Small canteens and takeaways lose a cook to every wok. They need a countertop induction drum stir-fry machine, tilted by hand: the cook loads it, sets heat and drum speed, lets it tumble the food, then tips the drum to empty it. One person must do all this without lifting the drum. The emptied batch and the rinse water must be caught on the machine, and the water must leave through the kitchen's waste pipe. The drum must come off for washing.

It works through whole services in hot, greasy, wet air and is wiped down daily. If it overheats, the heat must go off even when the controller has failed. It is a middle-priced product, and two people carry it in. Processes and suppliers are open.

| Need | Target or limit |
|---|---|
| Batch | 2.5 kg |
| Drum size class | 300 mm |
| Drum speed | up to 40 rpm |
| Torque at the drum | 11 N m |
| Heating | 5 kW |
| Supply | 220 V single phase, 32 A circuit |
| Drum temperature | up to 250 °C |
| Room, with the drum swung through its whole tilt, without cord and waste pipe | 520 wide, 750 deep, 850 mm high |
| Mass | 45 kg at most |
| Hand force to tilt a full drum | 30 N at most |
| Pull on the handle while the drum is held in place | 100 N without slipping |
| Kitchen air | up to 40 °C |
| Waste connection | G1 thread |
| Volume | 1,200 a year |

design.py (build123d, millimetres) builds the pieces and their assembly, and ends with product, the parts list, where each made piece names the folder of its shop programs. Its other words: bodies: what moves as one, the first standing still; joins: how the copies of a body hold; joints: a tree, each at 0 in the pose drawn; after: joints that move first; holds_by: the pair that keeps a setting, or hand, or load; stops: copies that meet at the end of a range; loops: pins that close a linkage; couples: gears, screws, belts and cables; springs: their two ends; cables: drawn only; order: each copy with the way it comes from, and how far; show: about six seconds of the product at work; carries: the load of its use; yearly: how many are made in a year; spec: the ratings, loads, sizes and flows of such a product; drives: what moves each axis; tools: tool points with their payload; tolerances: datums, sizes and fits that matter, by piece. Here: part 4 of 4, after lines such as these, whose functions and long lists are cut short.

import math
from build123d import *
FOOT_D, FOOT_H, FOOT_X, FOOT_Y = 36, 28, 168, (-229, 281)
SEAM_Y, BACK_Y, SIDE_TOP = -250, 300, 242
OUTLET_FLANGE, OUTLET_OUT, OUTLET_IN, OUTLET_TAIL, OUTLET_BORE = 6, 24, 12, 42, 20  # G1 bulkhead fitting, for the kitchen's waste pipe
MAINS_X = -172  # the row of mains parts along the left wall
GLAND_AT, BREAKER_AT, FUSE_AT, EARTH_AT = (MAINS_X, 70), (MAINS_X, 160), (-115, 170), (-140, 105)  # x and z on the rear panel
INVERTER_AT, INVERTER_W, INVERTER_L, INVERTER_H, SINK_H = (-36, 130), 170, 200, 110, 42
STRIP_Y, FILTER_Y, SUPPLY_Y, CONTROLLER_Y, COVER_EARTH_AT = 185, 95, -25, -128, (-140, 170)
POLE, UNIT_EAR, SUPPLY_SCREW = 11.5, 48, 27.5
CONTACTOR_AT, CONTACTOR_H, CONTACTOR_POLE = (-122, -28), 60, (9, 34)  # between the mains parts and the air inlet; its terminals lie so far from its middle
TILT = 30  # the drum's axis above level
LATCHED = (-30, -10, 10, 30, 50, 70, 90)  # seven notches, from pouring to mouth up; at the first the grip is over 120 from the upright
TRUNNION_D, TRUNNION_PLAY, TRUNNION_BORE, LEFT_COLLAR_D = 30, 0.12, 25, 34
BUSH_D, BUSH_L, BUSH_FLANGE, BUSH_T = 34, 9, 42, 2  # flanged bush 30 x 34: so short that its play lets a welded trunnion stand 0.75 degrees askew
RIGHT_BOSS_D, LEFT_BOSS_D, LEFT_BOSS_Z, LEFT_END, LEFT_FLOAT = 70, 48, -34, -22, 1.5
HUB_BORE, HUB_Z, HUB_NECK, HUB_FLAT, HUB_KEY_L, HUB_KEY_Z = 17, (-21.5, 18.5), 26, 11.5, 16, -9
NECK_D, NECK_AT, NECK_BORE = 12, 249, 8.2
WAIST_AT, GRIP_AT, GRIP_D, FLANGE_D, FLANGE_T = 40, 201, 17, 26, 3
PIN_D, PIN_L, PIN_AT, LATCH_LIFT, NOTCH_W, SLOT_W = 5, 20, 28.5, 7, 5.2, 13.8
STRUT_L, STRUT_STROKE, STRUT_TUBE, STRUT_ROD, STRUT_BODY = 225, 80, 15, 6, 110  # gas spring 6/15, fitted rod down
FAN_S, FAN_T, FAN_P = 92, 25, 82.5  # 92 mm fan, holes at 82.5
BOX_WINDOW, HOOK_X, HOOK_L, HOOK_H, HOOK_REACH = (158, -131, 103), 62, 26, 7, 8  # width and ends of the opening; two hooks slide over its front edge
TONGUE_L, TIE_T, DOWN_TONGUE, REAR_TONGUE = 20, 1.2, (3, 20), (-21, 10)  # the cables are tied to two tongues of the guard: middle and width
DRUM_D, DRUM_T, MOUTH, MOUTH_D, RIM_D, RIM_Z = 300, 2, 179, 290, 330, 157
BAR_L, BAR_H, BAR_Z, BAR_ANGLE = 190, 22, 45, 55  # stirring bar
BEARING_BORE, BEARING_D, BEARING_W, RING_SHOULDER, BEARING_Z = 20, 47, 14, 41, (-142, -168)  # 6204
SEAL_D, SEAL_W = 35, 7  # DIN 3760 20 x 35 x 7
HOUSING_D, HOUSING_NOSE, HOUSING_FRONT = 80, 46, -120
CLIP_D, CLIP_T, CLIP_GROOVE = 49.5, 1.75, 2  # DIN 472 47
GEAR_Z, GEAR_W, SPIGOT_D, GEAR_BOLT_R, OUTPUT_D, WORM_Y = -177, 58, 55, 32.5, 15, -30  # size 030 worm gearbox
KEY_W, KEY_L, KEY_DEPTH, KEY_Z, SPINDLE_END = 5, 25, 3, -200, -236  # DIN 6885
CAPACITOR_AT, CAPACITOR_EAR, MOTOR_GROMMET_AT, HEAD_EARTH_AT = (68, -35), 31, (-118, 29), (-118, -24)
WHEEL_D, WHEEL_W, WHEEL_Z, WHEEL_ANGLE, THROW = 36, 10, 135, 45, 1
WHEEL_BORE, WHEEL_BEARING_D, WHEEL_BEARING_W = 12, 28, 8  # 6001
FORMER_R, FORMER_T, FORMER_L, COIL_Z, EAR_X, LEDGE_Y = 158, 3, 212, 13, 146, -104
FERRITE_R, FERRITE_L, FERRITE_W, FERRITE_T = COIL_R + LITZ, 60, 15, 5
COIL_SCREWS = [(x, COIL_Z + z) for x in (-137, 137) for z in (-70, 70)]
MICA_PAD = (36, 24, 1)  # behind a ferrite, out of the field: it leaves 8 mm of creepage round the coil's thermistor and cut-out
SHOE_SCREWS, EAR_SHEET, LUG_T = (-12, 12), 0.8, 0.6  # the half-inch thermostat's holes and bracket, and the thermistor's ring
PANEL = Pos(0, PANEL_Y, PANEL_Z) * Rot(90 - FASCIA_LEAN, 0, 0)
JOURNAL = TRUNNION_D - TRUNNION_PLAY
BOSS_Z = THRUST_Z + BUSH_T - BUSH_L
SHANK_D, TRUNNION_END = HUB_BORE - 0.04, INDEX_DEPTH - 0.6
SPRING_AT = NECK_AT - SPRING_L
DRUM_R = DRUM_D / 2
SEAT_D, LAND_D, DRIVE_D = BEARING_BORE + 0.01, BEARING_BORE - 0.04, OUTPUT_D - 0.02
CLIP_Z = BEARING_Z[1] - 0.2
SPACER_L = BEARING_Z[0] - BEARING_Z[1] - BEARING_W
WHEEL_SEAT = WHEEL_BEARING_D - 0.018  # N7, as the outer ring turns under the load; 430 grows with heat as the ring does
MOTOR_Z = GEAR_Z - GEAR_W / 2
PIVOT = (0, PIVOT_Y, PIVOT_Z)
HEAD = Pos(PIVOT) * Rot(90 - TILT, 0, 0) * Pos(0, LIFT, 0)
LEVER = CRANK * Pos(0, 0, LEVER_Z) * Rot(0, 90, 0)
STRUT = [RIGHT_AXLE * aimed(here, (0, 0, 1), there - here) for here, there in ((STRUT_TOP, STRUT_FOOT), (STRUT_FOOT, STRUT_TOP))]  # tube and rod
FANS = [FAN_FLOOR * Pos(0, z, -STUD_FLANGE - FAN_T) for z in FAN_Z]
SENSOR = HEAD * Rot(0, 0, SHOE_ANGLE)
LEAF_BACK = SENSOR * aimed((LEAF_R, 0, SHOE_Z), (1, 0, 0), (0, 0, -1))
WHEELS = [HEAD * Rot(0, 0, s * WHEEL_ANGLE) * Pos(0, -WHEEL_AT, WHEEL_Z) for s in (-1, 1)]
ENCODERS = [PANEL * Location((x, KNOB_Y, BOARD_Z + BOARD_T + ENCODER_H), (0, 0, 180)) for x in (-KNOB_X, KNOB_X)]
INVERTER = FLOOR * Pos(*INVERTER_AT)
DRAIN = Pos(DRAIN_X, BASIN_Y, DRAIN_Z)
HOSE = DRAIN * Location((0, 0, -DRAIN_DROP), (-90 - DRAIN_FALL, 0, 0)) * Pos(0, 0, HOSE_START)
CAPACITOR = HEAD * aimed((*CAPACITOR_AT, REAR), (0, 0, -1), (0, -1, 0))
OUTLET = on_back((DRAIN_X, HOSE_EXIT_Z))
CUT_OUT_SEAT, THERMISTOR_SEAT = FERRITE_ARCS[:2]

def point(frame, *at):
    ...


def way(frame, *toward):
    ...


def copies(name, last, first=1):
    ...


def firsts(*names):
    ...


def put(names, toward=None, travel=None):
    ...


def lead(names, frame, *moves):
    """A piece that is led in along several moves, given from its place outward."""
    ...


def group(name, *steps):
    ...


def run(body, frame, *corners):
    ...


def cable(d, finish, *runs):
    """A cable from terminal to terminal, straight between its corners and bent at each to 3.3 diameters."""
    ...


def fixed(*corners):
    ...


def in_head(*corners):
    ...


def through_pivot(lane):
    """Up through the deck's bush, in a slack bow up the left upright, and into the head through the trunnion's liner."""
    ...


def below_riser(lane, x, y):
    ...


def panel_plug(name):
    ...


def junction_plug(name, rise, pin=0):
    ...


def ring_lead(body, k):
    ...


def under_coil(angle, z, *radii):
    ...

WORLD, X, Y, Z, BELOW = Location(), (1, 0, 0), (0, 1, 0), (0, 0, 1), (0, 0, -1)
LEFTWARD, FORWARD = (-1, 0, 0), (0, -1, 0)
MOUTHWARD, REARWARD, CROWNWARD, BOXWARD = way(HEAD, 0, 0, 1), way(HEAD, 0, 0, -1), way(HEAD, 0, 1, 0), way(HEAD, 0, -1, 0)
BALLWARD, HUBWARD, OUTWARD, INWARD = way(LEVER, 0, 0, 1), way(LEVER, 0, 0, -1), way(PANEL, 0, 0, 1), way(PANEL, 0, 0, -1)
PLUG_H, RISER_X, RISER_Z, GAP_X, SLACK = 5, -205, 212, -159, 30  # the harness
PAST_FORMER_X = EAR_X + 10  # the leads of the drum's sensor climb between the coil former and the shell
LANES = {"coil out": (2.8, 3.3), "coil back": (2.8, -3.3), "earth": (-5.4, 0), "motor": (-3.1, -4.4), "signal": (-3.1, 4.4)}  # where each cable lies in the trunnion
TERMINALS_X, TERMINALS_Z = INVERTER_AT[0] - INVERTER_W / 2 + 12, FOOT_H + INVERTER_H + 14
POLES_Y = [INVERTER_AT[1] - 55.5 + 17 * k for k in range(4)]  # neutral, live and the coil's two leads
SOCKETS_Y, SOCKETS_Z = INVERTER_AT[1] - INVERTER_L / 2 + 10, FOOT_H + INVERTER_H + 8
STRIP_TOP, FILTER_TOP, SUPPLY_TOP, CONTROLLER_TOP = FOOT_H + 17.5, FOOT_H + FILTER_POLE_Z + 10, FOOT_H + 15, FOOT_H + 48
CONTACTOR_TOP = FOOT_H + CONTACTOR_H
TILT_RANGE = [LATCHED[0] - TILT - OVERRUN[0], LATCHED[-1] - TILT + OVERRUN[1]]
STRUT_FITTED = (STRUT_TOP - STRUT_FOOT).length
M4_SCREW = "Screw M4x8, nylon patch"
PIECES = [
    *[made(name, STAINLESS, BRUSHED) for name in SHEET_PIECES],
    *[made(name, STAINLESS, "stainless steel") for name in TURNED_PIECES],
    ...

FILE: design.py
HEAD_BODY = [
    *firsts("Head shell", "Front plate", "Rear plate", "Fan box", "Cradle", "Cable guard", "Fan plate", "Junction board", "Coil former", "Induction coil", "Mica sheet", "Drum thermistor", "Coil thermistor",
            "Thermal cut-out", "Bearing housing", "Bearing spacer", "Circlip", "Shaft seal", "Gearmotor", "Motor capacitor", "Motor grommet", "Motor cover", "Right trunnion", "Left trunnion", "Lever hub",
            "Lever", "Lever set screw, nylon patch", "Lever neck", "Ball knob", "Latch spring", "Trunnion liner", "Hub key", "Balance crank", "Gas spring pin", "Gas spring clip", "Mouth collar",
            "Housing grommet", "Coil lead tie", "Motor cable tie", "Sensor leaf", "Sensor shoe", "Drum cut-out"),
    *[copy for name, count in {"Coil bracket": 4, "Fan frame": 2, "Fan stud": 8, "Fan plate hook": 2, "Lock nut M4": 8, "Junction stud": 2, "Mica pad": 2, "Ferrite bar": 6, "Ferrite arc": 4,
                               "Spindle bearing outer": 2, "Drive bolt": 4, "Motor cover end": 2, "Wheel stud": 2, "Wheel eccentric": 2, "Wheel bearing inner": 2, "Wheel washer": 2,
                               "Wheel nut": 2, "Pivot circlip": 2, "Shoe screw": 2, "Shoe nut": 2}.items() for copy in copies(name, count)],
    *copies("Clinch nut M4", 30, 18), *copies(M4_SCREW, 30, 18), *copies("Screw M3x5", 6, 5), *copies("Standoff", 6, 5), *copies("Washer M3", 6, 5),
    *copies("Earth nut", 4, 3), "Earth stud-2", "Earth ring terminal-3",
]
SIDES = {1: "left", 2: "right"}
HANDS = {1: "Right", 2: "Left"}  # the uprights
FOOT_PLATES = {1: "Blind foot plate-1", 2: "Foot plate-1"}
KNOB_JOBS = {1: "speed knob", 2: "power knob"}
FAN_JOBS = {1: "front fan", 2: "rear fan"}


def joined(how, base, *others):
    return [[other, base, how] for other in others]


JOINS = [
    *joined("weld", "Deck-1", "Well-1", "Fascia-1", "Rear panel-1", *copies("Side panel", 2), *copies("Stiffener", 2)),
    *joined("weld", "Well-1", "Basin-1"),
    *joined("weld", "Cross member-1", *copies("Stiffener", 2), *copies("Side panel", 2)),
    *joined("weld", "Fascia-1", *copies("Front gusset", 2)), *joined("weld", "Rear panel-1", *copies("Rear gusset", 2)),
    *[join for k in (1, 2) for join in joined("weld", f"Side panel-{3 - k}", f"Front gusset-{k}", f"Rear gusset-{k}")],
    *joined("weld", "Service cover-1", "Earth stud-3", "Splash wall-1"),
    *joined("weld", "Fascia-1", *copies("Fascia cheek", 2), *copies("Side panel", 2)),
    *joined("weld", "Rear panel-1", *copies("Side panel", 2), "Earth stud-1"),
    *joined("crimp", "Fascia-1", *copies("Rivet nut", 2)), *joined("crimp", "Rear panel-1", *copies("Rivet nut", 4, 3)),
    *joined("press", "Fascia-1", *copies("Clinch nut M4", 3)), *joined("press", "Rear panel-1", *copies("Clinch nut M4", 6, 4)),  # all clinch nuts and flush studs are clinched
    *joined("press", "Service cover-1", *copies("Clinch nut M4", 14, 7), *copies("Clinch nut M4", 36, 35), *copies("Clinch nut M3", 2)),
    *joined("glue", "Inverter heat sink-1", "IGBT thermistor-1"),
    *joined("clamp", "Drain hose-1", *copies("Hose clip", 2)),
    *[["Drain hose-1", tail, "press"] for tail in firsts("Drain elbow", "Drain outlet")],  # pushed on by hand, and held by its clips
    *joined("press", "Bezel-1", *copies("Panel stud", 4)), *joined("glue", "Pane-1", "Bezel-1", "Display window-1"),
    *joined("solder", "Control board-1", "Display-1", *copies("Encoder body", 2)),
    *[join for k, hand in HANDS.items() for plate in ("inner", "outer")
      for join in joined("weld", f"{hand} {plate} plate-1", f"Upright rim-{k}", FOOT_PLATES[k], f"Upright cheek-{k}", f"Rear cheek-{k}")],
    ["Right boss-1", "Right outer plate-1", "weld"], ["Left boss-1", "Left inner plate-1", "weld"], *[[f"{hand} bush-1", f"{hand} boss-1", "press"] for hand in HANDS.values()],
    *joined("weld", "Balance crank-1", "Lever hub-1", "Gas spring pin-1"), *joined("weld", "Gas spring lug-1", FOOT_PLATES[1], "Gas spring pin-2"),
    *joined("press", "Right inner plate-1", *copies("Clinch nut M4", 34, 31)),
    ["Trunnion liner-1", "Left trunnion-1", "press"],
    ["Cable bush-1", FOOT_PLATES[2], "snap"],
    *joined("press", "Left outer plate-1", *copies("Clinch nut M4", 17, 15)),
    *joined("weld", "Head shell-1", *firsts("Cradle", "Front plate", "Rear plate", "Fan box", "Right trunnion", "Left trunnion"), *copies("Coil bracket", 4)),
    *joined("weld", "Cradle-1", "Right trunnion-1", "Left trunnion-1", "Earth stud-2", "Cable guard-1"),
    *joined("press", "Cradle-1", *copies("Clinch nut M4", 30, 29)),
    *joined("tie", "Cable guard-1", "Coil lead tie-1", "Motor cable tie-1"),
    *joined("weld", "Fan box-1", "Front plate-1", "Rear plate-1"),
    *joined("weld", "Front plate-1", "Mouth collar-1", *copies("Wheel stud", 2)),
    *joined("weld", "Motor cover-1", *copies("Motor cover end", 2)),
    *[[f"Clinch nut M4-{17 + k}", f"Coil bracket-{k}", "press"] for k in range(1, 5)],
    *joined("press", "Rear plate-1", *copies("Clinch nut M4", 28, 22)),
    *joined("weld", "Fan plate-1", *copies("Fan stud", 8), *copies("Fan plate hook", 2), *copies("Junction stud", 2)),
    *joined("glue", "Coil former-1", "Induction coil-1", "Mica sheet-1"),
    *joined("glue", "Induction coil-1", *copies("Ferrite bar", 6), *copies("Ferrite arc", 4)),
    *joined("glue", "Mica pad-1", "Ferrite arc-1", "Thermal cut-out-1"), *joined("glue", "Mica pad-2", "Ferrite arc-2", "Coil thermistor-1"),
    *joined("press", "Bearing housing-1", "Shaft seal-1"),
    *joined("press", "Spindle-1", *copies("Spindle bearing inner", 2)),
    *[[f"Wheel bearing outer-{k}", f"Support wheel-{k}", "press"] for k in SIDES],
    *joined("weld", "Drum-1", "Rim ring-1", "Drum hub-1", "Stirring bar-1"),
    ["Sleeve collar-1", "Latch sleeve-1", "weld"], ["Sleeve grip-1", "Latch sleeve-1", "glue"], ["Index pin-1", "Latch sleeve-1", "press"],
]


def upright_steps(k, outward):
    """The box is welded round its inner plate; the plates, and the right foot plate, bring their nuts, boss and lug with them."""
    side = HANDS[k].lower()
    return [put(f"@{side} inner plate"), put(f"Upright rim-{k}", Z, 320), put(f"Upright cheek-{k}", FORWARD, 20), put(f"Rear cheek-{k}", Y, 20),
            put("@right foot plate" if k == 1 else FOOT_PLATES[k], BELOW, 80), put(f"@{side} outer plate", outward, 30), put(f"Foot seal-{k}", BELOW, 10)]


def wheel_steps(k):
    """A support wheel is built on its eccentric and goes onto its stud from inside the head."""
    def inside(names, back):
        return lead(names, WHEELS[k - 1], (0, 0, -back), (0, 80, 0), (0, 0, 120))
    return [group(f"{SIDES[k]} wheel", put(f"Support wheel-{k}"), put([f"Wheel bearing outer-{k}", f"Wheel bearing inner-{k}"], REARWARD, 20), put(f"Wheel circlip-{k}", REARWARD, 20),
                  put(f"Wheel eccentric-{k}", MOUTHWARD, 30)),
            inside(f"@{SIDES[k]} wheel", 32), inside(f"Wheel washer-{k}", 16), inside(f"Wheel nut-{k}", 16)]


CABINET_STEPS = [
    put("Deck-1"), put("Well-1", BELOW, 50), put("Basin-1", BELOW, 130), put(copies("Stiffener", 2), BELOW, 130), put("Cross member-1", BELOW, 110),
    group("fascia", put("Fascia-1"), put(copies("Front gusset", 2), Y, 90), lead(copies("Clinch nut M4", 3), WORLD, (0, 0, 10), (0, 40, 0)), put(copies("Rivet nut", 2), BELOW, 30)), put("@fascia", BELOW, 230),
    group("rear panel", put("Rear panel-1"), put(copies("Rear gusset", 2), FORWARD, 70), put(copies("Clinch nut M4", 6, 4), Z, 200), put(copies("Rivet nut", 4, 3), BELOW, 30), put("Earth stud-1", FORWARD, 70)), put("@rear panel", BELOW, 230),
    put(copies("Side panel", 2), BELOW, 230), put(copies("Fascia cheek", 2), BELOW, 230), *[put([f"Foot-{k}", f"Foot pad-{k}"], BELOW, 50) for k in range(1, 5)],
    put("Waste gasket-1", Z, 130), put("Waste-1", Z, 150), put("Waste nut-1", BELOW, 140), put("Drain elbow-1", BELOW, 130),
    lead("Hose clip-1", HOSE, (0, 0, 30), (0, 110, 0)), put("Drain hose-1", way(HOSE, 0, 0, 1), 450), lead("Hose clip-2", OUTLET, (0, 0, 20), (90, 0, 0), (0, 0, -80), (0, -100, 0)),
    lead("Waste nut-2", OUTLET, (90, 0, 0), (0, 0, -100), (0, -100, 0)), put("Drain outlet-1", Y, 50),
    group("bezel", put("Bezel-1"), put(copies("Panel stud", 4), OUTWARD, 20), put("Pane-1", OUTWARD, 10), put("Display window-1", OUTWARD, 10), put("Panel gasket-1", INWARD, 15),
          put(copies("Washer M3", 4), INWARD, 15)),
    put("@bezel", OUTWARD, 50), lead(copies("Standoff", 4), WORLD, [12 * v for v in INWARD], (0, 0, -72), (0, 130, 0), (0, 0, -130)),
    group("control board", put("Control board-1"), put("Display-1", OUTWARD, 15), *[put([f"Encoder body-{k}", f"Encoder shaft-{k}"], OUTWARD, 15) for k in KNOB_JOBS]),
    lead("@control board", WORLD, [26 * v for v in INWARD], (0, 0, -71), (0, 115, 0), (0, 0, -120)),
    lead(copies("Screw M3x5", 4), WORLD, [12 * v for v in INWARD], (0, 0, -72), (0, 130, 0), (0, 0, -130)),
    put(copies("Knob", 2), OUTWARD, 60), lead(copies("Knob set screw", 2), PANEL, (0, -15, 0), (0, 0, 60)),
    put("Cable gland-1", Y, 40), lead("Gland nut-1", WORLD, (0, -9, 0), (0, 0, 10), (0, -70, 0), (0, 0, -100)), put("Fuse holder-1", Y, 70), lead("Fuse holder nut-1", WORLD, (0, -80, 0), (0, 0, -180)),
    lead("Main switch-1", WORLD, (0, -80, 0), (0, 0, -200)), put(copies("Screw M3x5", 8, 7), Y, 40),
    *[lead(name, WORLD, (0, -80, 0), (0, 0, -130)) for name in ("Earth nut-1", "Earth ring terminal-1", "Earth nut-2", "Earth ring terminal-2", "Earth ring terminal-4", "Earth nut-7")],
]
HEAD_STEPS = [
    put("Cradle-1"), put("Earth stud-2", MOUTHWARD, 170), put(copies("Clinch nut M4", 30, 29), REARWARD, 30), put("Head shell-1", MOUTHWARD, 320), put("Right trunnion-1", X, 80), put("Left trunnion-1", LEFTWARD, 50),
    lead("Cable guard-1", HEAD, (80, 0, 0), (0, 0, 240)),
    *[step for k in range(1, 5) for step in (group(f"coil bracket {k}", put(f"Coil bracket-{k}"), put(f"Clinch nut M4-{17 + k}", BOXWARD, 10)),
                                             lead(f"@coil bracket {k}", HEAD, (-math.copysign(80, COIL_SCREWS[k - 1][0]), 0, 0), (0, -120, 0)))],
    put("Fan box-1", BOXWARD, 80), group("rear plate", put("Rear plate-1"), put(copies("Clinch nut M4", 28, 22), MOUTHWARD, 10)), put("@rear plate", REARWARD, 30),
    group("front plate", put("Front plate-1"), put("Mouth collar-1", MOUTHWARD, 20), put(copies("Wheel stud", 2), REARWARD, 40)), put("@front plate", MOUTHWARD, 60),
    put(firsts("Motor grommet", "Housing grommet"), REARWARD, 20), put("Trunnion liner-1", LEFTWARD, 40), put("Hub key-1", BALLWARD, 30),
    {**put(firsts("Coil lead tie", "Motor cable tie")), "in_place": "tied"},
    *[lead(name, HEAD, (0, 0, 30), (60, 0, 0), (0, 0, 280)) for name in ("Earth nut-3", "Earth ring terminal-3", "Earth nut-4")],
    group("spindle", put("Spindle-1"), put(["Spindle bearing outer-1", "Spindle bearing inner-1"], MOUTHWARD, 60), put("Bearing spacer-1", REARWARD, 90),
          put(["Spindle bearing outer-2", "Spindle bearing inner-2"], REARWARD, 80), put("Key-1", X, 30)),
    group("drive", put("Bearing housing-1"), put("@spindle", REARWARD, 90), put("Circlip-1", REARWARD, 70), put("Shaft seal-1", MOUTHWARD, 40), put(["Gearmotor-1", "Gearmotor output-1"], REARWARD, 60)),
    put("@drive", REARWARD, 70), put(copies("Drive bolt", 4), MOUTHWARD, 360),
    *wheel_steps(1), *wheel_steps(2),
    group("coil", put("Coil former-1"), put("Induction coil-1", BOXWARD, 70), put("Mica sheet-1", CROWNWARD, 70), put(copies("Ferrite bar", 6) + copies("Ferrite arc", 4), BOXWARD, 40),
          put(copies("Mica pad", 2), BOXWARD, 40), put(firsts("Coil thermistor", "Thermal cut-out"), BOXWARD, 40)),
    lead("@coil", HEAD, (0, -LEDGE_Y, 0), (0, 0, 280)), lead(copies(M4_SCREW, 21, 18), HEAD, (0, -LEDGE_Y, 0), (0, 0, 250)),
    group("drum sensor", put("Sensor leaf-1"), put("Sensor shoe-1", way(LEAF_BACK, 0, 0, -1), 30), put(copies("Shoe screw", 2), way(LEAF_BACK, 0, 0, -1), 30),
          *[put(names, way(LEAF_BACK, 0, 0, 1), 30) for names in ("Drum cut-out-1", "Drum thermistor-1", copies("Shoe nut", 2))]),
    lead("@drum sensor", SENSOR, (0, 0, 40), (-60, 0, 0), (0, 0, 280)), put(copies(M4_SCREW, 30, 29), MOUTHWARD, 300),
    group("fan plate", put("Fan plate-1"), put(copies("Fan stud", 8) + copies("Fan plate hook", 2) + copies("Junction stud", 2), CROWNWARD, 40),
          *[put([f"Fan frame-{k}", f"Fan rotor-{k}"], CROWNWARD, 40) for k in FAN_JOBS], put(copies("Lock nut M4", 8), CROWNWARD, 20), put(copies("Washer M3", 6, 5), CROWNWARD, 40), put(copies("Standoff", 6, 5), CROWNWARD, 40),
          put("Junction board-1", CROWNWARD, 40), put(copies("Screw M3x5", 6, 5), CROWNWARD, 40)),
    lead("@fan plate", HEAD, (0, 0, -HOOK_REACH - 1), (0, -45, 0)), put(copies(M4_SCREW, 28, 27), REARWARD, 30),
    put("Motor capacitor-1", REARWARD, 100), put(f"{M4_SCREW}-26", REARWARD, 110),
    group("motor cover", put("Motor cover-1"), put("Motor cover end-1", LEFTWARD, 10), put("Motor cover end-2", X, 10)),
    put("@motor cover", REARWARD, 110), put(copies(M4_SCREW, 25, 22), REARWARD, 120),
]
ORDER = [
    *CABINET_STEPS,
    group("head", *HEAD_STEPS),
    group("right inner plate", put("Right inner plate-1"), put(copies("Clinch nut M4", 34, 31), X, 10)),
    group("right outer plate", put("Right outer plate-1"), put("Right boss-1", LEFTWARD, 20)),
    group("right foot plate", put(FOOT_PLATES[1]), put("Gas spring lug-1", Z, 20), put("Gas spring pin-2", LEFTWARD, 20)),
    group("hub", put("Lever hub-1"), put("Balance crank-1", LEFTWARD, 20), put("Gas spring pin-1", LEFTWARD, 20)),
    group("right upright", *upright_steps(1, X), put("Right bush-1", LEFTWARD, 50), put("@hub", LEFTWARD, 70), put("Thrust washer-1", X, 30), put("Pivot circlip-1", X, 30), put("Index drum-1", X, 30),
          put(copies("Index drum screw, nylon patch", 3), LEFTWARD, 60), put(firsts("Gas spring tube", "Gas spring rod"), LEFTWARD, 50),
          lead(copies("Gas spring clip", 2), WORLD, (0, -8, 0), (-50, 0, 0)), put("Spring cover-1", LEFTWARD, 40), put(copies(M4_SCREW, 34, 31), LEFTWARD, 40)),
    group("left inner plate", put("Left inner plate-1"), put("Left boss-1", X, 40)),
    group("left outer plate", put("Left outer plate-1"), put(copies("Clinch nut M4", 17, 15), X, 10)),
    group("left upright", *upright_steps(2, LEFTWARD), put("Left bush-1", X, 30)),
    group("sleeve", put("Latch sleeve-1"), put("Sleeve collar-1", BALLWARD, 15), put("Sleeve grip-1", HUBWARD, 255)),
    group("lever", put("Lever-1"), put("@sleeve", BALLWARD, 295), put("Index pin-1", way(LEVER, 1, 0, 0), 30), put("Latch spring-1", BALLWARD, 90), put("Lever neck-1", BALLWARD, 60),
          put("Ball knob-1", BALLWARD, 20)),
    group("gantry", put("@head"), put("@right upright", X, 100), put("@lever", BALLWARD, 250), put("Lever set screw, nylon patch-1", X, 30), put("@left upright", LEFTWARD, 70),
          put("Pivot circlip-2", LEFTWARD, 40)),
    put("@gantry", Z, 80), put(copies("Upright washer", 8), BELOW, 250), put(copies("Upright bolt, nylon patch", 8), BELOW, 260), put("Cable bush-1", BELOW, 250),
    put("Access gasket-1", LEFTWARD, 20), put("Access cover-1", LEFTWARD, 20), put(copies(M4_SCREW, 17, 15), LEFTWARD, 20),
    group("electrics", put("Service cover-1"), *[put(name, Z, 30) for name in ("Splash wall-1", "Earth stud-3", "Earth nut-5", "Earth ring terminal-5", "Earth nut-6")],
          put(copies("Clinch nut M4", 14, 7) + copies("Clinch nut M4", 36, 35) + copies("Clinch nut M3", 2), BELOW, 10), put(firsts("Inverter", "Inverter heat sink", "Inverter terminal block"), Z, 30),
          put("IGBT thermistor-1", Y, 50), put(firsts("Power supply", "Supply terminal block"), Z, 130), put(["Mains filter-1", *copies("Filter pole", 2)], Z, 130),
          put(firsts("Speed controller", "Contactor", "Terminal strip"), Z, 130),
          put(copies(M4_SCREW, 14, 7) + copies(M4_SCREW, 36, 35) + copies("Screw M3x12", 2), Z, 140),
          put(copies("Screw M3x4", 2), BELOW, 15)),
    put("@electrics", BELOW, 150), put(copies(M4_SCREW, 6), BELOW, 30),

    group("drum", put("Drum-1"), put("Drum hub-1", REARWARD, 10), put("Rim ring-1", MOUTHWARD, 30), lead("Stirring bar-1", HEAD * Rot(0, 0, BAR_ANGLE - 90), (0, -30, 0), (0, 0, 250))),
    put("@drum", MOUTHWARD, 320),
]

# Supply: 220 V, 23 A by the cord (3 x 4 mm2), terminal strip, two-pole 32 A main switch, filter and contactor to the inverter, which feeds the coil
#   (17 to 40 kHz, about 55 A: 5.5 A a mm2) by two litz leads of 10 mm2.
#   220 V, 1 A behind the T2A fuse: speed controller (motor and tachometer by the motor cable, run capacitor at the motor) and power supply.
#   12 V, 2.1 A from the power supply to the control board, which makes 5 V for its processor, display and two encoders. Its minus is earthed (PELV).
# Control board: signal cable to the junction board (two fans, 12 V 0.3 A each; drum and coil thermistors; the cut-outs of drum and coil, both in a 12 V line straight through the board, which enables the inverter and holds in the contactor),
#   a control cable to the inverter (power, enable, alarm; the IGBT thermistor goes to the inverter), one to the speed controller (set speed, run, drum turning) and one to the contactor (its 12 V coil).
# The head's leads end in keyed JST plugs: fans XH of two poles, the drum's thermistor PH of two, the coil's PH of three, cut-outs VH of two, the signal cable XH of seven.
# Earth, 4 mm2: cord to a stud on the rear panel, and from there to a stud on the service cover and through the pivot to one on the cradle.
# The five cables through the pivot are fine-stranded and silicone-sheathed (180 C). They lie untwisted at the frying notch, and twist 60 degrees each way
#   over the 350 mm between the deck's bush and their ties on the guard. The leads of the head's sensors are long enough for the fan plate to hang down.
# The main switch cuts heat and drive; the machine has no stop button.
# The cord runs on to a leakage breaker on the wall, and the leads to the service cover are 300 longer than drawn, so that it can be laid aside
CABLES = [
    cable(13, "black rubber", fixed((MAINS_X, BACK_Y + 110, GLAND_AT[1]), (MAINS_X, BACK_Y - 42, GLAND_AT[1]), (MAINS_X, STRIP_Y + 27, FOOT_H + 8), (MAINS_X, STRIP_Y + 10.5, FOOT_H + 8))),
    *[cable(4, colour, fixed((x, STRIP_Y - 5.4, STRIP_TOP), (x, STRIP_Y - 5.4, 97), (pole, BACK_Y - 30, 97), (pole, BACK_Y - 30, BREAKER_AT[1] - 32)))
      for colour, x, pole in (("brown plastic", MAINS_X - POLE, MAINS_X - 9), ("blue plastic", MAINS_X, MAINS_X + 9))],
    *[cable(4, colour, fixed((MAINS_X + s * 9, BACK_Y - 30, BREAKER_AT[1] + 32), (MAINS_X + s * 9, BACK_Y - 30, 213), (MAINS_X + s * 15, FILTER_Y + 44, 213), (MAINS_X + s * 15, FILTER_Y + 44, FILTER_TOP)))
      for colour, s in (("brown plastic", -1), ("blue plastic", 1))],
    *[cable(4, colour, fixed((MAINS_X + s * 15, FILTER_Y - 44, FILTER_TOP), (MAINS_X + s * 15, FILTER_Y - 44, 127), (CONTACTOR_AT[0] + s * CONTACTOR_POLE[0], CONTACTOR_AT[1] - CONTACTOR_POLE[1], 127),
                             (CONTACTOR_AT[0] + s * CONTACTOR_POLE[0], CONTACTOR_AT[1] - CONTACTOR_POLE[1], CONTACTOR_TOP)))
      for colour, s in (("brown plastic", -1), ("blue plastic", 1))],
    *[cable(4, colour, fixed((CONTACTOR_AT[0] + s * CONTACTOR_POLE[0], CONTACTOR_AT[1] + CONTACTOR_POLE[1], CONTACTOR_TOP), (CONTACTOR_AT[0] + s * CONTACTOR_POLE[0], CONTACTOR_AT[1] + CONTACTOR_POLE[1], 172 - 4 * s),
                             (TERMINALS_X, POLES_Y[s < 0], 172 - 4 * s), (TERMINALS_X, POLES_Y[s < 0], TERMINALS_Z)))
      for colour, s in (("brown plastic", -1), ("blue plastic", 1))],
    cable(2.2, "brown plastic", fixed((MAINS_X - 19, FILTER_Y - 42, FILTER_TOP), (MAINS_X - 19, FILTER_Y - 42, 105), (-135, 70, 105), (-130, 225, 105), (FUSE_AT[0], 245, FUSE_AT[1]), (FUSE_AT[0], BACK_Y - 36, FUSE_AT[1]))),
    cable(2.2, "brown plastic", fixed((FUSE_AT[0] - 5, BACK_Y - 28, FUSE_AT[1]), (-136, BACK_Y - 28, FUSE_AT[1]), (-136, 200, 118), (MAINS_X + 15, SUPPLY_Y + 31, 118), (MAINS_X + 15, SUPPLY_Y + 31, SUPPLY_TOP))),
    cable(2.2, "blue plastic", fixed((MAINS_X + 11, FILTER_Y - 47, FILTER_TOP), (MAINS_X + 11, FILTER_Y - 47, 82), (MAINS_X + 7.6, SUPPLY_Y + 31, 82), (MAINS_X + 7.6, SUPPLY_Y + 31, SUPPLY_TOP))),
    *[cable(2.2, colour, fixed((MAINS_X + dx, SUPPLY_Y + 27, SUPPLY_TOP), (MAINS_X + dx, SUPPLY_Y + 27, 92), (MAINS_X + dx, CONTROLLER_Y + 30, 92), (MAINS_X + dx, CONTROLLER_Y + 30, CONTROLLER_TOP)))
      for colour, dx in (("brown plastic", 15), ("blue plastic", 7.6))],
    cable(3.6, "green plastic", fixed((MAINS_X + POLE, STRIP_Y - 5.4, STRIP_TOP), (MAINS_X + POLE, STRIP_Y - 5.4, 65)), ring_lead("frame", 0)[::-1]),
    cable(3.6, "green plastic", ring_lead("frame", 3), ring_lead("frame", 4)[::-1]),
    cable(2.2, "green plastic", fixed((MAINS_X + POLE, STRIP_Y - 5.4, STRIP_TOP), (MAINS_X + POLE, STRIP_Y - 5.4, 88), (MAINS_X, SUPPLY_Y + 31, 88), (MAINS_X, SUPPLY_Y + 31, SUPPLY_TOP))),
    cable(1.5, "green plastic", fixed((MAINS_X + POLE, STRIP_Y - 5.4, STRIP_TOP), (MAINS_X + POLE, STRIP_Y - 5.4, 94), (MAINS_X - 7.6, SUPPLY_Y + 31, 94), (MAINS_X - 7.6, SUPPLY_Y + 31, SUPPLY_TOP))),
    cable(3.6, "green rubber", ring_lead("frame", 1), below_riser("earth", -140, 230), through_pivot("earth"), in_head((GAP_X, REAR_TONGUE[0] - 3, -60)), ring_lead("head", 2)[::-1]),
    cable(6.5, "white rubber", fixed((TERMINALS_X, POLES_Y[2], TERMINALS_Z)), below_riser("coil out", TERMINALS_X, POLES_Y[2]), through_pivot("coil out"),
          in_head((GAP_X, -116, LANES["coil out"][1]), (-132, -140, COIL_Z)), under_coil(-36, 0, FERRITE_R)),
    cable(6.5, "white rubber", fixed((TERMINALS_X, POLES_Y[3], TERMINALS_Z)), below_riser("coil back", TERMINALS_X, POLES_Y[3]), through_pivot("coil back"),
          in_head((GAP_X, -120, LANES["coil back"][1]), (-122, -146, 4), (-55, -180, COIL_Z)), under_coil(-10.3, 0, FERRITE_R)),
    cable(5, "grey rubber", fixed((MAINS_X - 14, CONTROLLER_Y + 30, CONTROLLER_TOP)), below_riser("motor", MAINS_X - 14, CONTROLLER_Y + 30), through_pivot("motor"),
          in_head((GAP_X + 1, REAR_TONGUE[0] + 2, -110), (*MOTOR_GROMMET_AT, -122), (*MOTOR_GROMMET_AT, MOTOR_Z), (-98, MOTOR_GROMMET_AT[1], MOTOR_Z))),
    cable(3, "black rubber", run("head", CAPACITOR, (-15, 0, 25), (-15, 0, 94)), in_head((-80, 25, -245), (-80, 25, MOTOR_Z - 20))),
    cable(5, "grey rubber", panel_plug("head"), fixed((-60, -225, 110), (-200, -150, 110)), below_riser("signal", -200, -10), through_pivot("signal"),
          in_head((GAP_X, -60, 9.5), (GAP_X, -125, 9.5), (-112, -160, -12)),
          junction_plug("harness", 30)[::-1]),
    cable(3.5, "black plastic", panel_plug("supply"), fixed((-90, -225, 100), (MAINS_X - 15, SUPPLY_Y + 31, 100), (MAINS_X - 15, SUPPLY_Y + 31, SUPPLY_TOP))),
    cable(2.5, "black plastic", panel_plug("contactor"), fixed((-45, -236, 126), (CONTACTOR_AT[0], CONTACTOR_AT[1] - CONTACTOR_POLE[1], 126), (CONTACTOR_AT[0], CONTACTOR_AT[1] - CONTACTOR_POLE[1], CONTACTOR_TOP))),
    cable(3.5, "grey plastic", panel_plug("motor"), fixed((10, -215, 92), (MAINS_X, CONTROLLER_Y - 30, 92), (MAINS_X, CONTROLLER_Y - 30, CONTROLLER_TOP))),
    cable(3.5, "grey plastic", panel_plug("inverter"), fixed((15, -240, 128), (-20, -8, 128), (-20, -8, 166), (-20, SOCKETS_Y, 166), (-20, SOCKETS_Y, SOCKETS_Z))),
    cable(2, "black plastic", run("frame", INVERTER, (40, INVERTER_L / 2 + 4, 40), (40, INVERTER_L / 2 + 14, 40), (40, INVERTER_L / 2 + 14, 130), (35, 10 - INVERTER_L / 2, 130), (35, 10 - INVERTER_L / 2, INVERTER_H + 8))),
    *[cable(1.5, colour, junction_plug(FAN_JOBS[k], 26, -pin), run("head", FANS[k - 1], (-43, s * 26 + pin, -8), (-43, s * 26 + pin, 0)))
      for k, s in ((1, -1), (2, 1)) for colour, pin in (("red plastic", 1.25), ("black plastic", -1.25))],
    *[cable(2, "white plastic", junction_plug(plug, 24), in_head((0, -179, z), (70, -179, z), (PAST_FORMER_X, -120, z), (PAST_FORMER_X, -98, z)), run("head", LEAF_BACK, (x, -28, out), (x, -reach, out)))
      for plug, z, x, reach, out in (("drum", -10, SHOE_SCREWS[0], 17, EAR_SHEET + 1.8), ("drum cut-out", -20, 0, 7.5, 10))],
    *[cable(2, "white plastic", junction_plug(plug, 20), run("head", seat, (0, -FERRITE_R - 22, 0), (0, -FERRITE_R - FERRITE_T - MICA_PAD[2] - thick, 0)))
      for plug, seat, thick in (("coil", THERMISTOR_SEAT, 3), ("cut-out", CUT_OUT_SEAT, 4))],
]

product = {
    "name": "Automatic drum stir-fry cooking machine",
    "yearly": 1200,
    "pieces": {name: entry for piece in PIECES for name, entry in piece.items()},
    "bodies": {
        "frame": ["Deck-1"],
        "head": HEAD_BODY,
        "latch": firsts("Latch sleeve", "Sleeve collar", "Sleeve grip", "Index pin"),
        "drum": firsts("Drum", "Rim ring", "Drum hub", "Stirring bar", "Spindle", "Key", "Gearmotor output") + copies("Spindle bearing inner", 2),
        **{f"{side} wheel": [f"Support wheel-{k}", f"Wheel bearing outer-{k}", f"Wheel circlip-{k}"] for k, side in SIDES.items()},
        "gas spring tube": ["Gas spring tube-1"],
        "gas spring rod": ["Gas spring rod-1"],
        **{job: [f"Fan rotor-{k}"] for k, job in FAN_JOBS.items()},
        **{job: [f"Knob-{k}", f"Knob set screw-{k}", f"Encoder shaft-{k}"] for k, job in KNOB_JOBS.items()},
    },
    "joins": JOINS,
    "joints": [
        {"name": "tilt", "type": "hinge", "on": "frame", "moves": "head", "at": list(PIVOT), "axis": list(LEFTWARD), "range": TILT_RANGE, "after": {"latch": LATCH_LIFT},
         "holds_by": ["Index pin-1", "Index drum-1"]},
        {"name": "latch", "type": "slide", "on": "head", "moves": "latch", "at": point(LEVER, 0, 0, GRIP_AT), "axis": BALLWARD, "range": [0, LATCH_LIFT]},
        {"name": "gas spring eye", "type": "hinge", "on": "head", "moves": "gas spring tube", "at": point(STRUT[0], 0, 0, 0), "axis": list(X)},
        {"name": "gas spring", "type": "slide", "on": "gas spring tube", "moves": "gas spring rod", "at": point(STRUT[1], 0, 0, 0), "axis": way(STRUT[0], 1, 0, 0),
         "range": [round(STRUT_L - STRUT_STROKE - STRUT_FITTED, 2), round(STRUT_L - STRUT_FITTED, 2)]},
        {"name": "spin", "type": "hinge", "on": "head", "moves": "drum", "at": point(HEAD, 0, 0, BEARING_Z[0]), "axis": MOUTHWARD},
        *[{"name": f"{side} wheel", "type": "hinge", "on": "head", "moves": f"{side} wheel", "at": point(WHEELS[k - 1], 0, 0, 4), "axis": MOUTHWARD} for k, side in SIDES.items()],
        *[{"name": job, "type": "hinge", "on": "head", "moves": job, "at": point(FANS[k - 1], 0, 0, FAN_T / 2), "axis": BOXWARD} for k, job in FAN_JOBS.items()],
        *[{"name": job, "type": "hinge", "on": "frame", "moves": job, "at": point(ENCODERS[k - 1], 0, 0, 3), "axis": OUTWARD, "holds_by": [f"Encoder body-{k}", f"Encoder shaft-{k}"]}
          for k, job in KNOB_JOBS.items()],
    ],
    "stops": [*[{"joint": "tilt", "at": end, "between": ["Latch sleeve-1", "Index drum-1"]} for end in TILT_RANGE],
              *[{"joint": "latch", "at": end, "between": ["Index pin-1", "Lever-1"]} for end in (0, LATCH_LIFT)]],
    "loops": [{"between": ["gas spring rod", "frame"], "at": point(STRUT[1], 0, 0, 0), "axis": list(X)}],
    "couples": [{"follows": f"{side} wheel", "drive": "spin", "ratio": -DRUM_D / WHEEL_D, "between": [f"Support wheel-{k}", "Drum-1"], "friction": True} for k, side in SIDES.items()],
    "springs": [{"copy": "Latch spring-1", "from": ["latch", point(LEVER, 0, 0, SPRING_AT)], "to": ["head", point(LEVER, 0, 0, NECK_AT)]}],
    "drives": [{"joint": "spin", "by": ["Gearmotor-1", "Gearmotor output-1"], "rated": 11, "peak": 15, "speed": 240}],  # 80 W at 1350 rpm, 30:1 at 65 %; held to 40 rpm
    "tools": [{"on": "Drum-1", "at": point(HEAD, 0, DRUM_T - DRUM_R, 0), "payload_kg": 2.5}],
    "carries": [{"on": ["Drum-1"], "newtons": 25}],
    "tolerances": {
        "Bearing housing": {"general": "ISO 2768-mK", "datums": [[HOUSING_D / 2 - 4, 0, GEAR_Z], [BEARING_D / 2, 0, BEARING_Z[1] + 7]],
                            "features": [{"at": [BEARING_D / 2, 0, BEARING_Z[0] + 7], "size": "H7", "ra": 0.8}, {"at": [SEAL_D / 2, 0, HOUSING_FRONT - 4], "size": "H8", "ra": 1.6},
                                         {"at": [SPIGOT_D / 2, 0, GEAR_Z + 1.5], "size": "H8"}, {"at": [BEARING_D / 2 - 1.5, 0, BEARING_Z[0] + BEARING_W], "place": 0.05},
                                         {"at": [(BEARING_D + CLIP_D) / 4, 0, CLIP_Z - CLIP_T], "place": 0.05}]},
        "Bearing spacer": {"general": "ISO 2768-mK", "datums": [[RING_SHOULDER / 2 + 1, 0, 0]], "features": [{"at": [RING_SHOULDER / 2 + 1, 0, SPACER_L], "place": 0.05}]},
        **{f"{hand} boss": {"general": "ISO 2768-mK", "features": [{"at": [BUSH_D / 2, 0, z + 4], "size": "H7", "ra": 1.6}]} for hand, z in (("Right", BOSS_Z), ("Left", LEFT_BOSS_Z))},
        "Lever hub": {"general": "ISO 2768-fH", "features": [{"at": [0, JOURNAL / 2, BOSS_Z], "size": "h8", "ra": 0.8}, {"at": [0, HUB_BORE / 2, 0], "size": "H8"}]},
        "Right trunnion": {"general": "ISO 2768-fH", "features": [{"at": [0, SHANK_D / 2, 0], "size": "h8"}]},
        "Left trunnion": {"general": "ISO 2768-fH", "features": [{"at": [JOURNAL / 2, 0, LEFT_BOSS_Z], "size": "h8", "ra": 0.8}, {"at": [TRUNNION_BORE / 2, 0, LEFT_BOSS_Z], "size": "H8"}]},
        "Support wheel": {"general": "ISO 2768-mK", "features": [{"at": [WHEEL_SEAT / 2, 0, WHEEL_BEARING_W / 2], "size": [-0.01, 0.01], "ra": 0.8}]},
        "Spindle": {"general": "ISO 2768-fH", "features": [*[{"at": [SEAT_D / 2, 0, z + 7], "size": "js5", "ra": 0.4} for z in BEARING_Z], {"at": [LAND_D / 2, 0, HOUSING_FRONT - 4], "size": "h7", "ra": 0.4},
                                                           {"at": [0, DRIVE_D / 2, KEY_Z], "size": "h6"}]},
    },
    "cables": CABLES,
    "order": ORDER,
    "show": [
        {"move": {"latch": LATCH_LIFT}, "seconds": 0.2},
        {"move": {"tilt": LATCHED[5] - TILT}, "seconds": 0.6},  # mouth up, to be filled
        {"move": {"tilt": 0, "speed knob": -120}, "seconds": 0.6},
        {"move": {"latch": 0}, "seconds": 0.2},
        {"move": {"spin": 480, "power knob": -150, "front fan": 2880, "rear fan": 2880}, "seconds": 2, "steady": True},  # fry
        {"move": {"latch": LATCH_LIFT, "power knob": 0}, "seconds": 0.3},
        {"move": {"tilt": LATCHED[0] - TILT, "spin": 720}, "seconds": 1.2},  # pour, with the drum still turning
        {"move": {"tilt": 0, "speed knob": 0}, "seconds": 1},
        {"move": {"latch": 0}, "seconds": 0.2},
    ],
    "spec": {"grams": 36100, "volts": 220, "watts": 5100, "size": [460, 665, 755], "hot": {"Drum-1": 250},
             "loads": [{"joint": "spin", "newton_metres": 11}], "mates": [["Drain outlet-1", "G1"]],
             "flows": [{"of": "water", "bar": 0, "in": point(DRAIN, 0, 0, -5), "out": point(OUTLET, 0, 0, OUTLET_OUT - 5), "bore": 18}]},
}
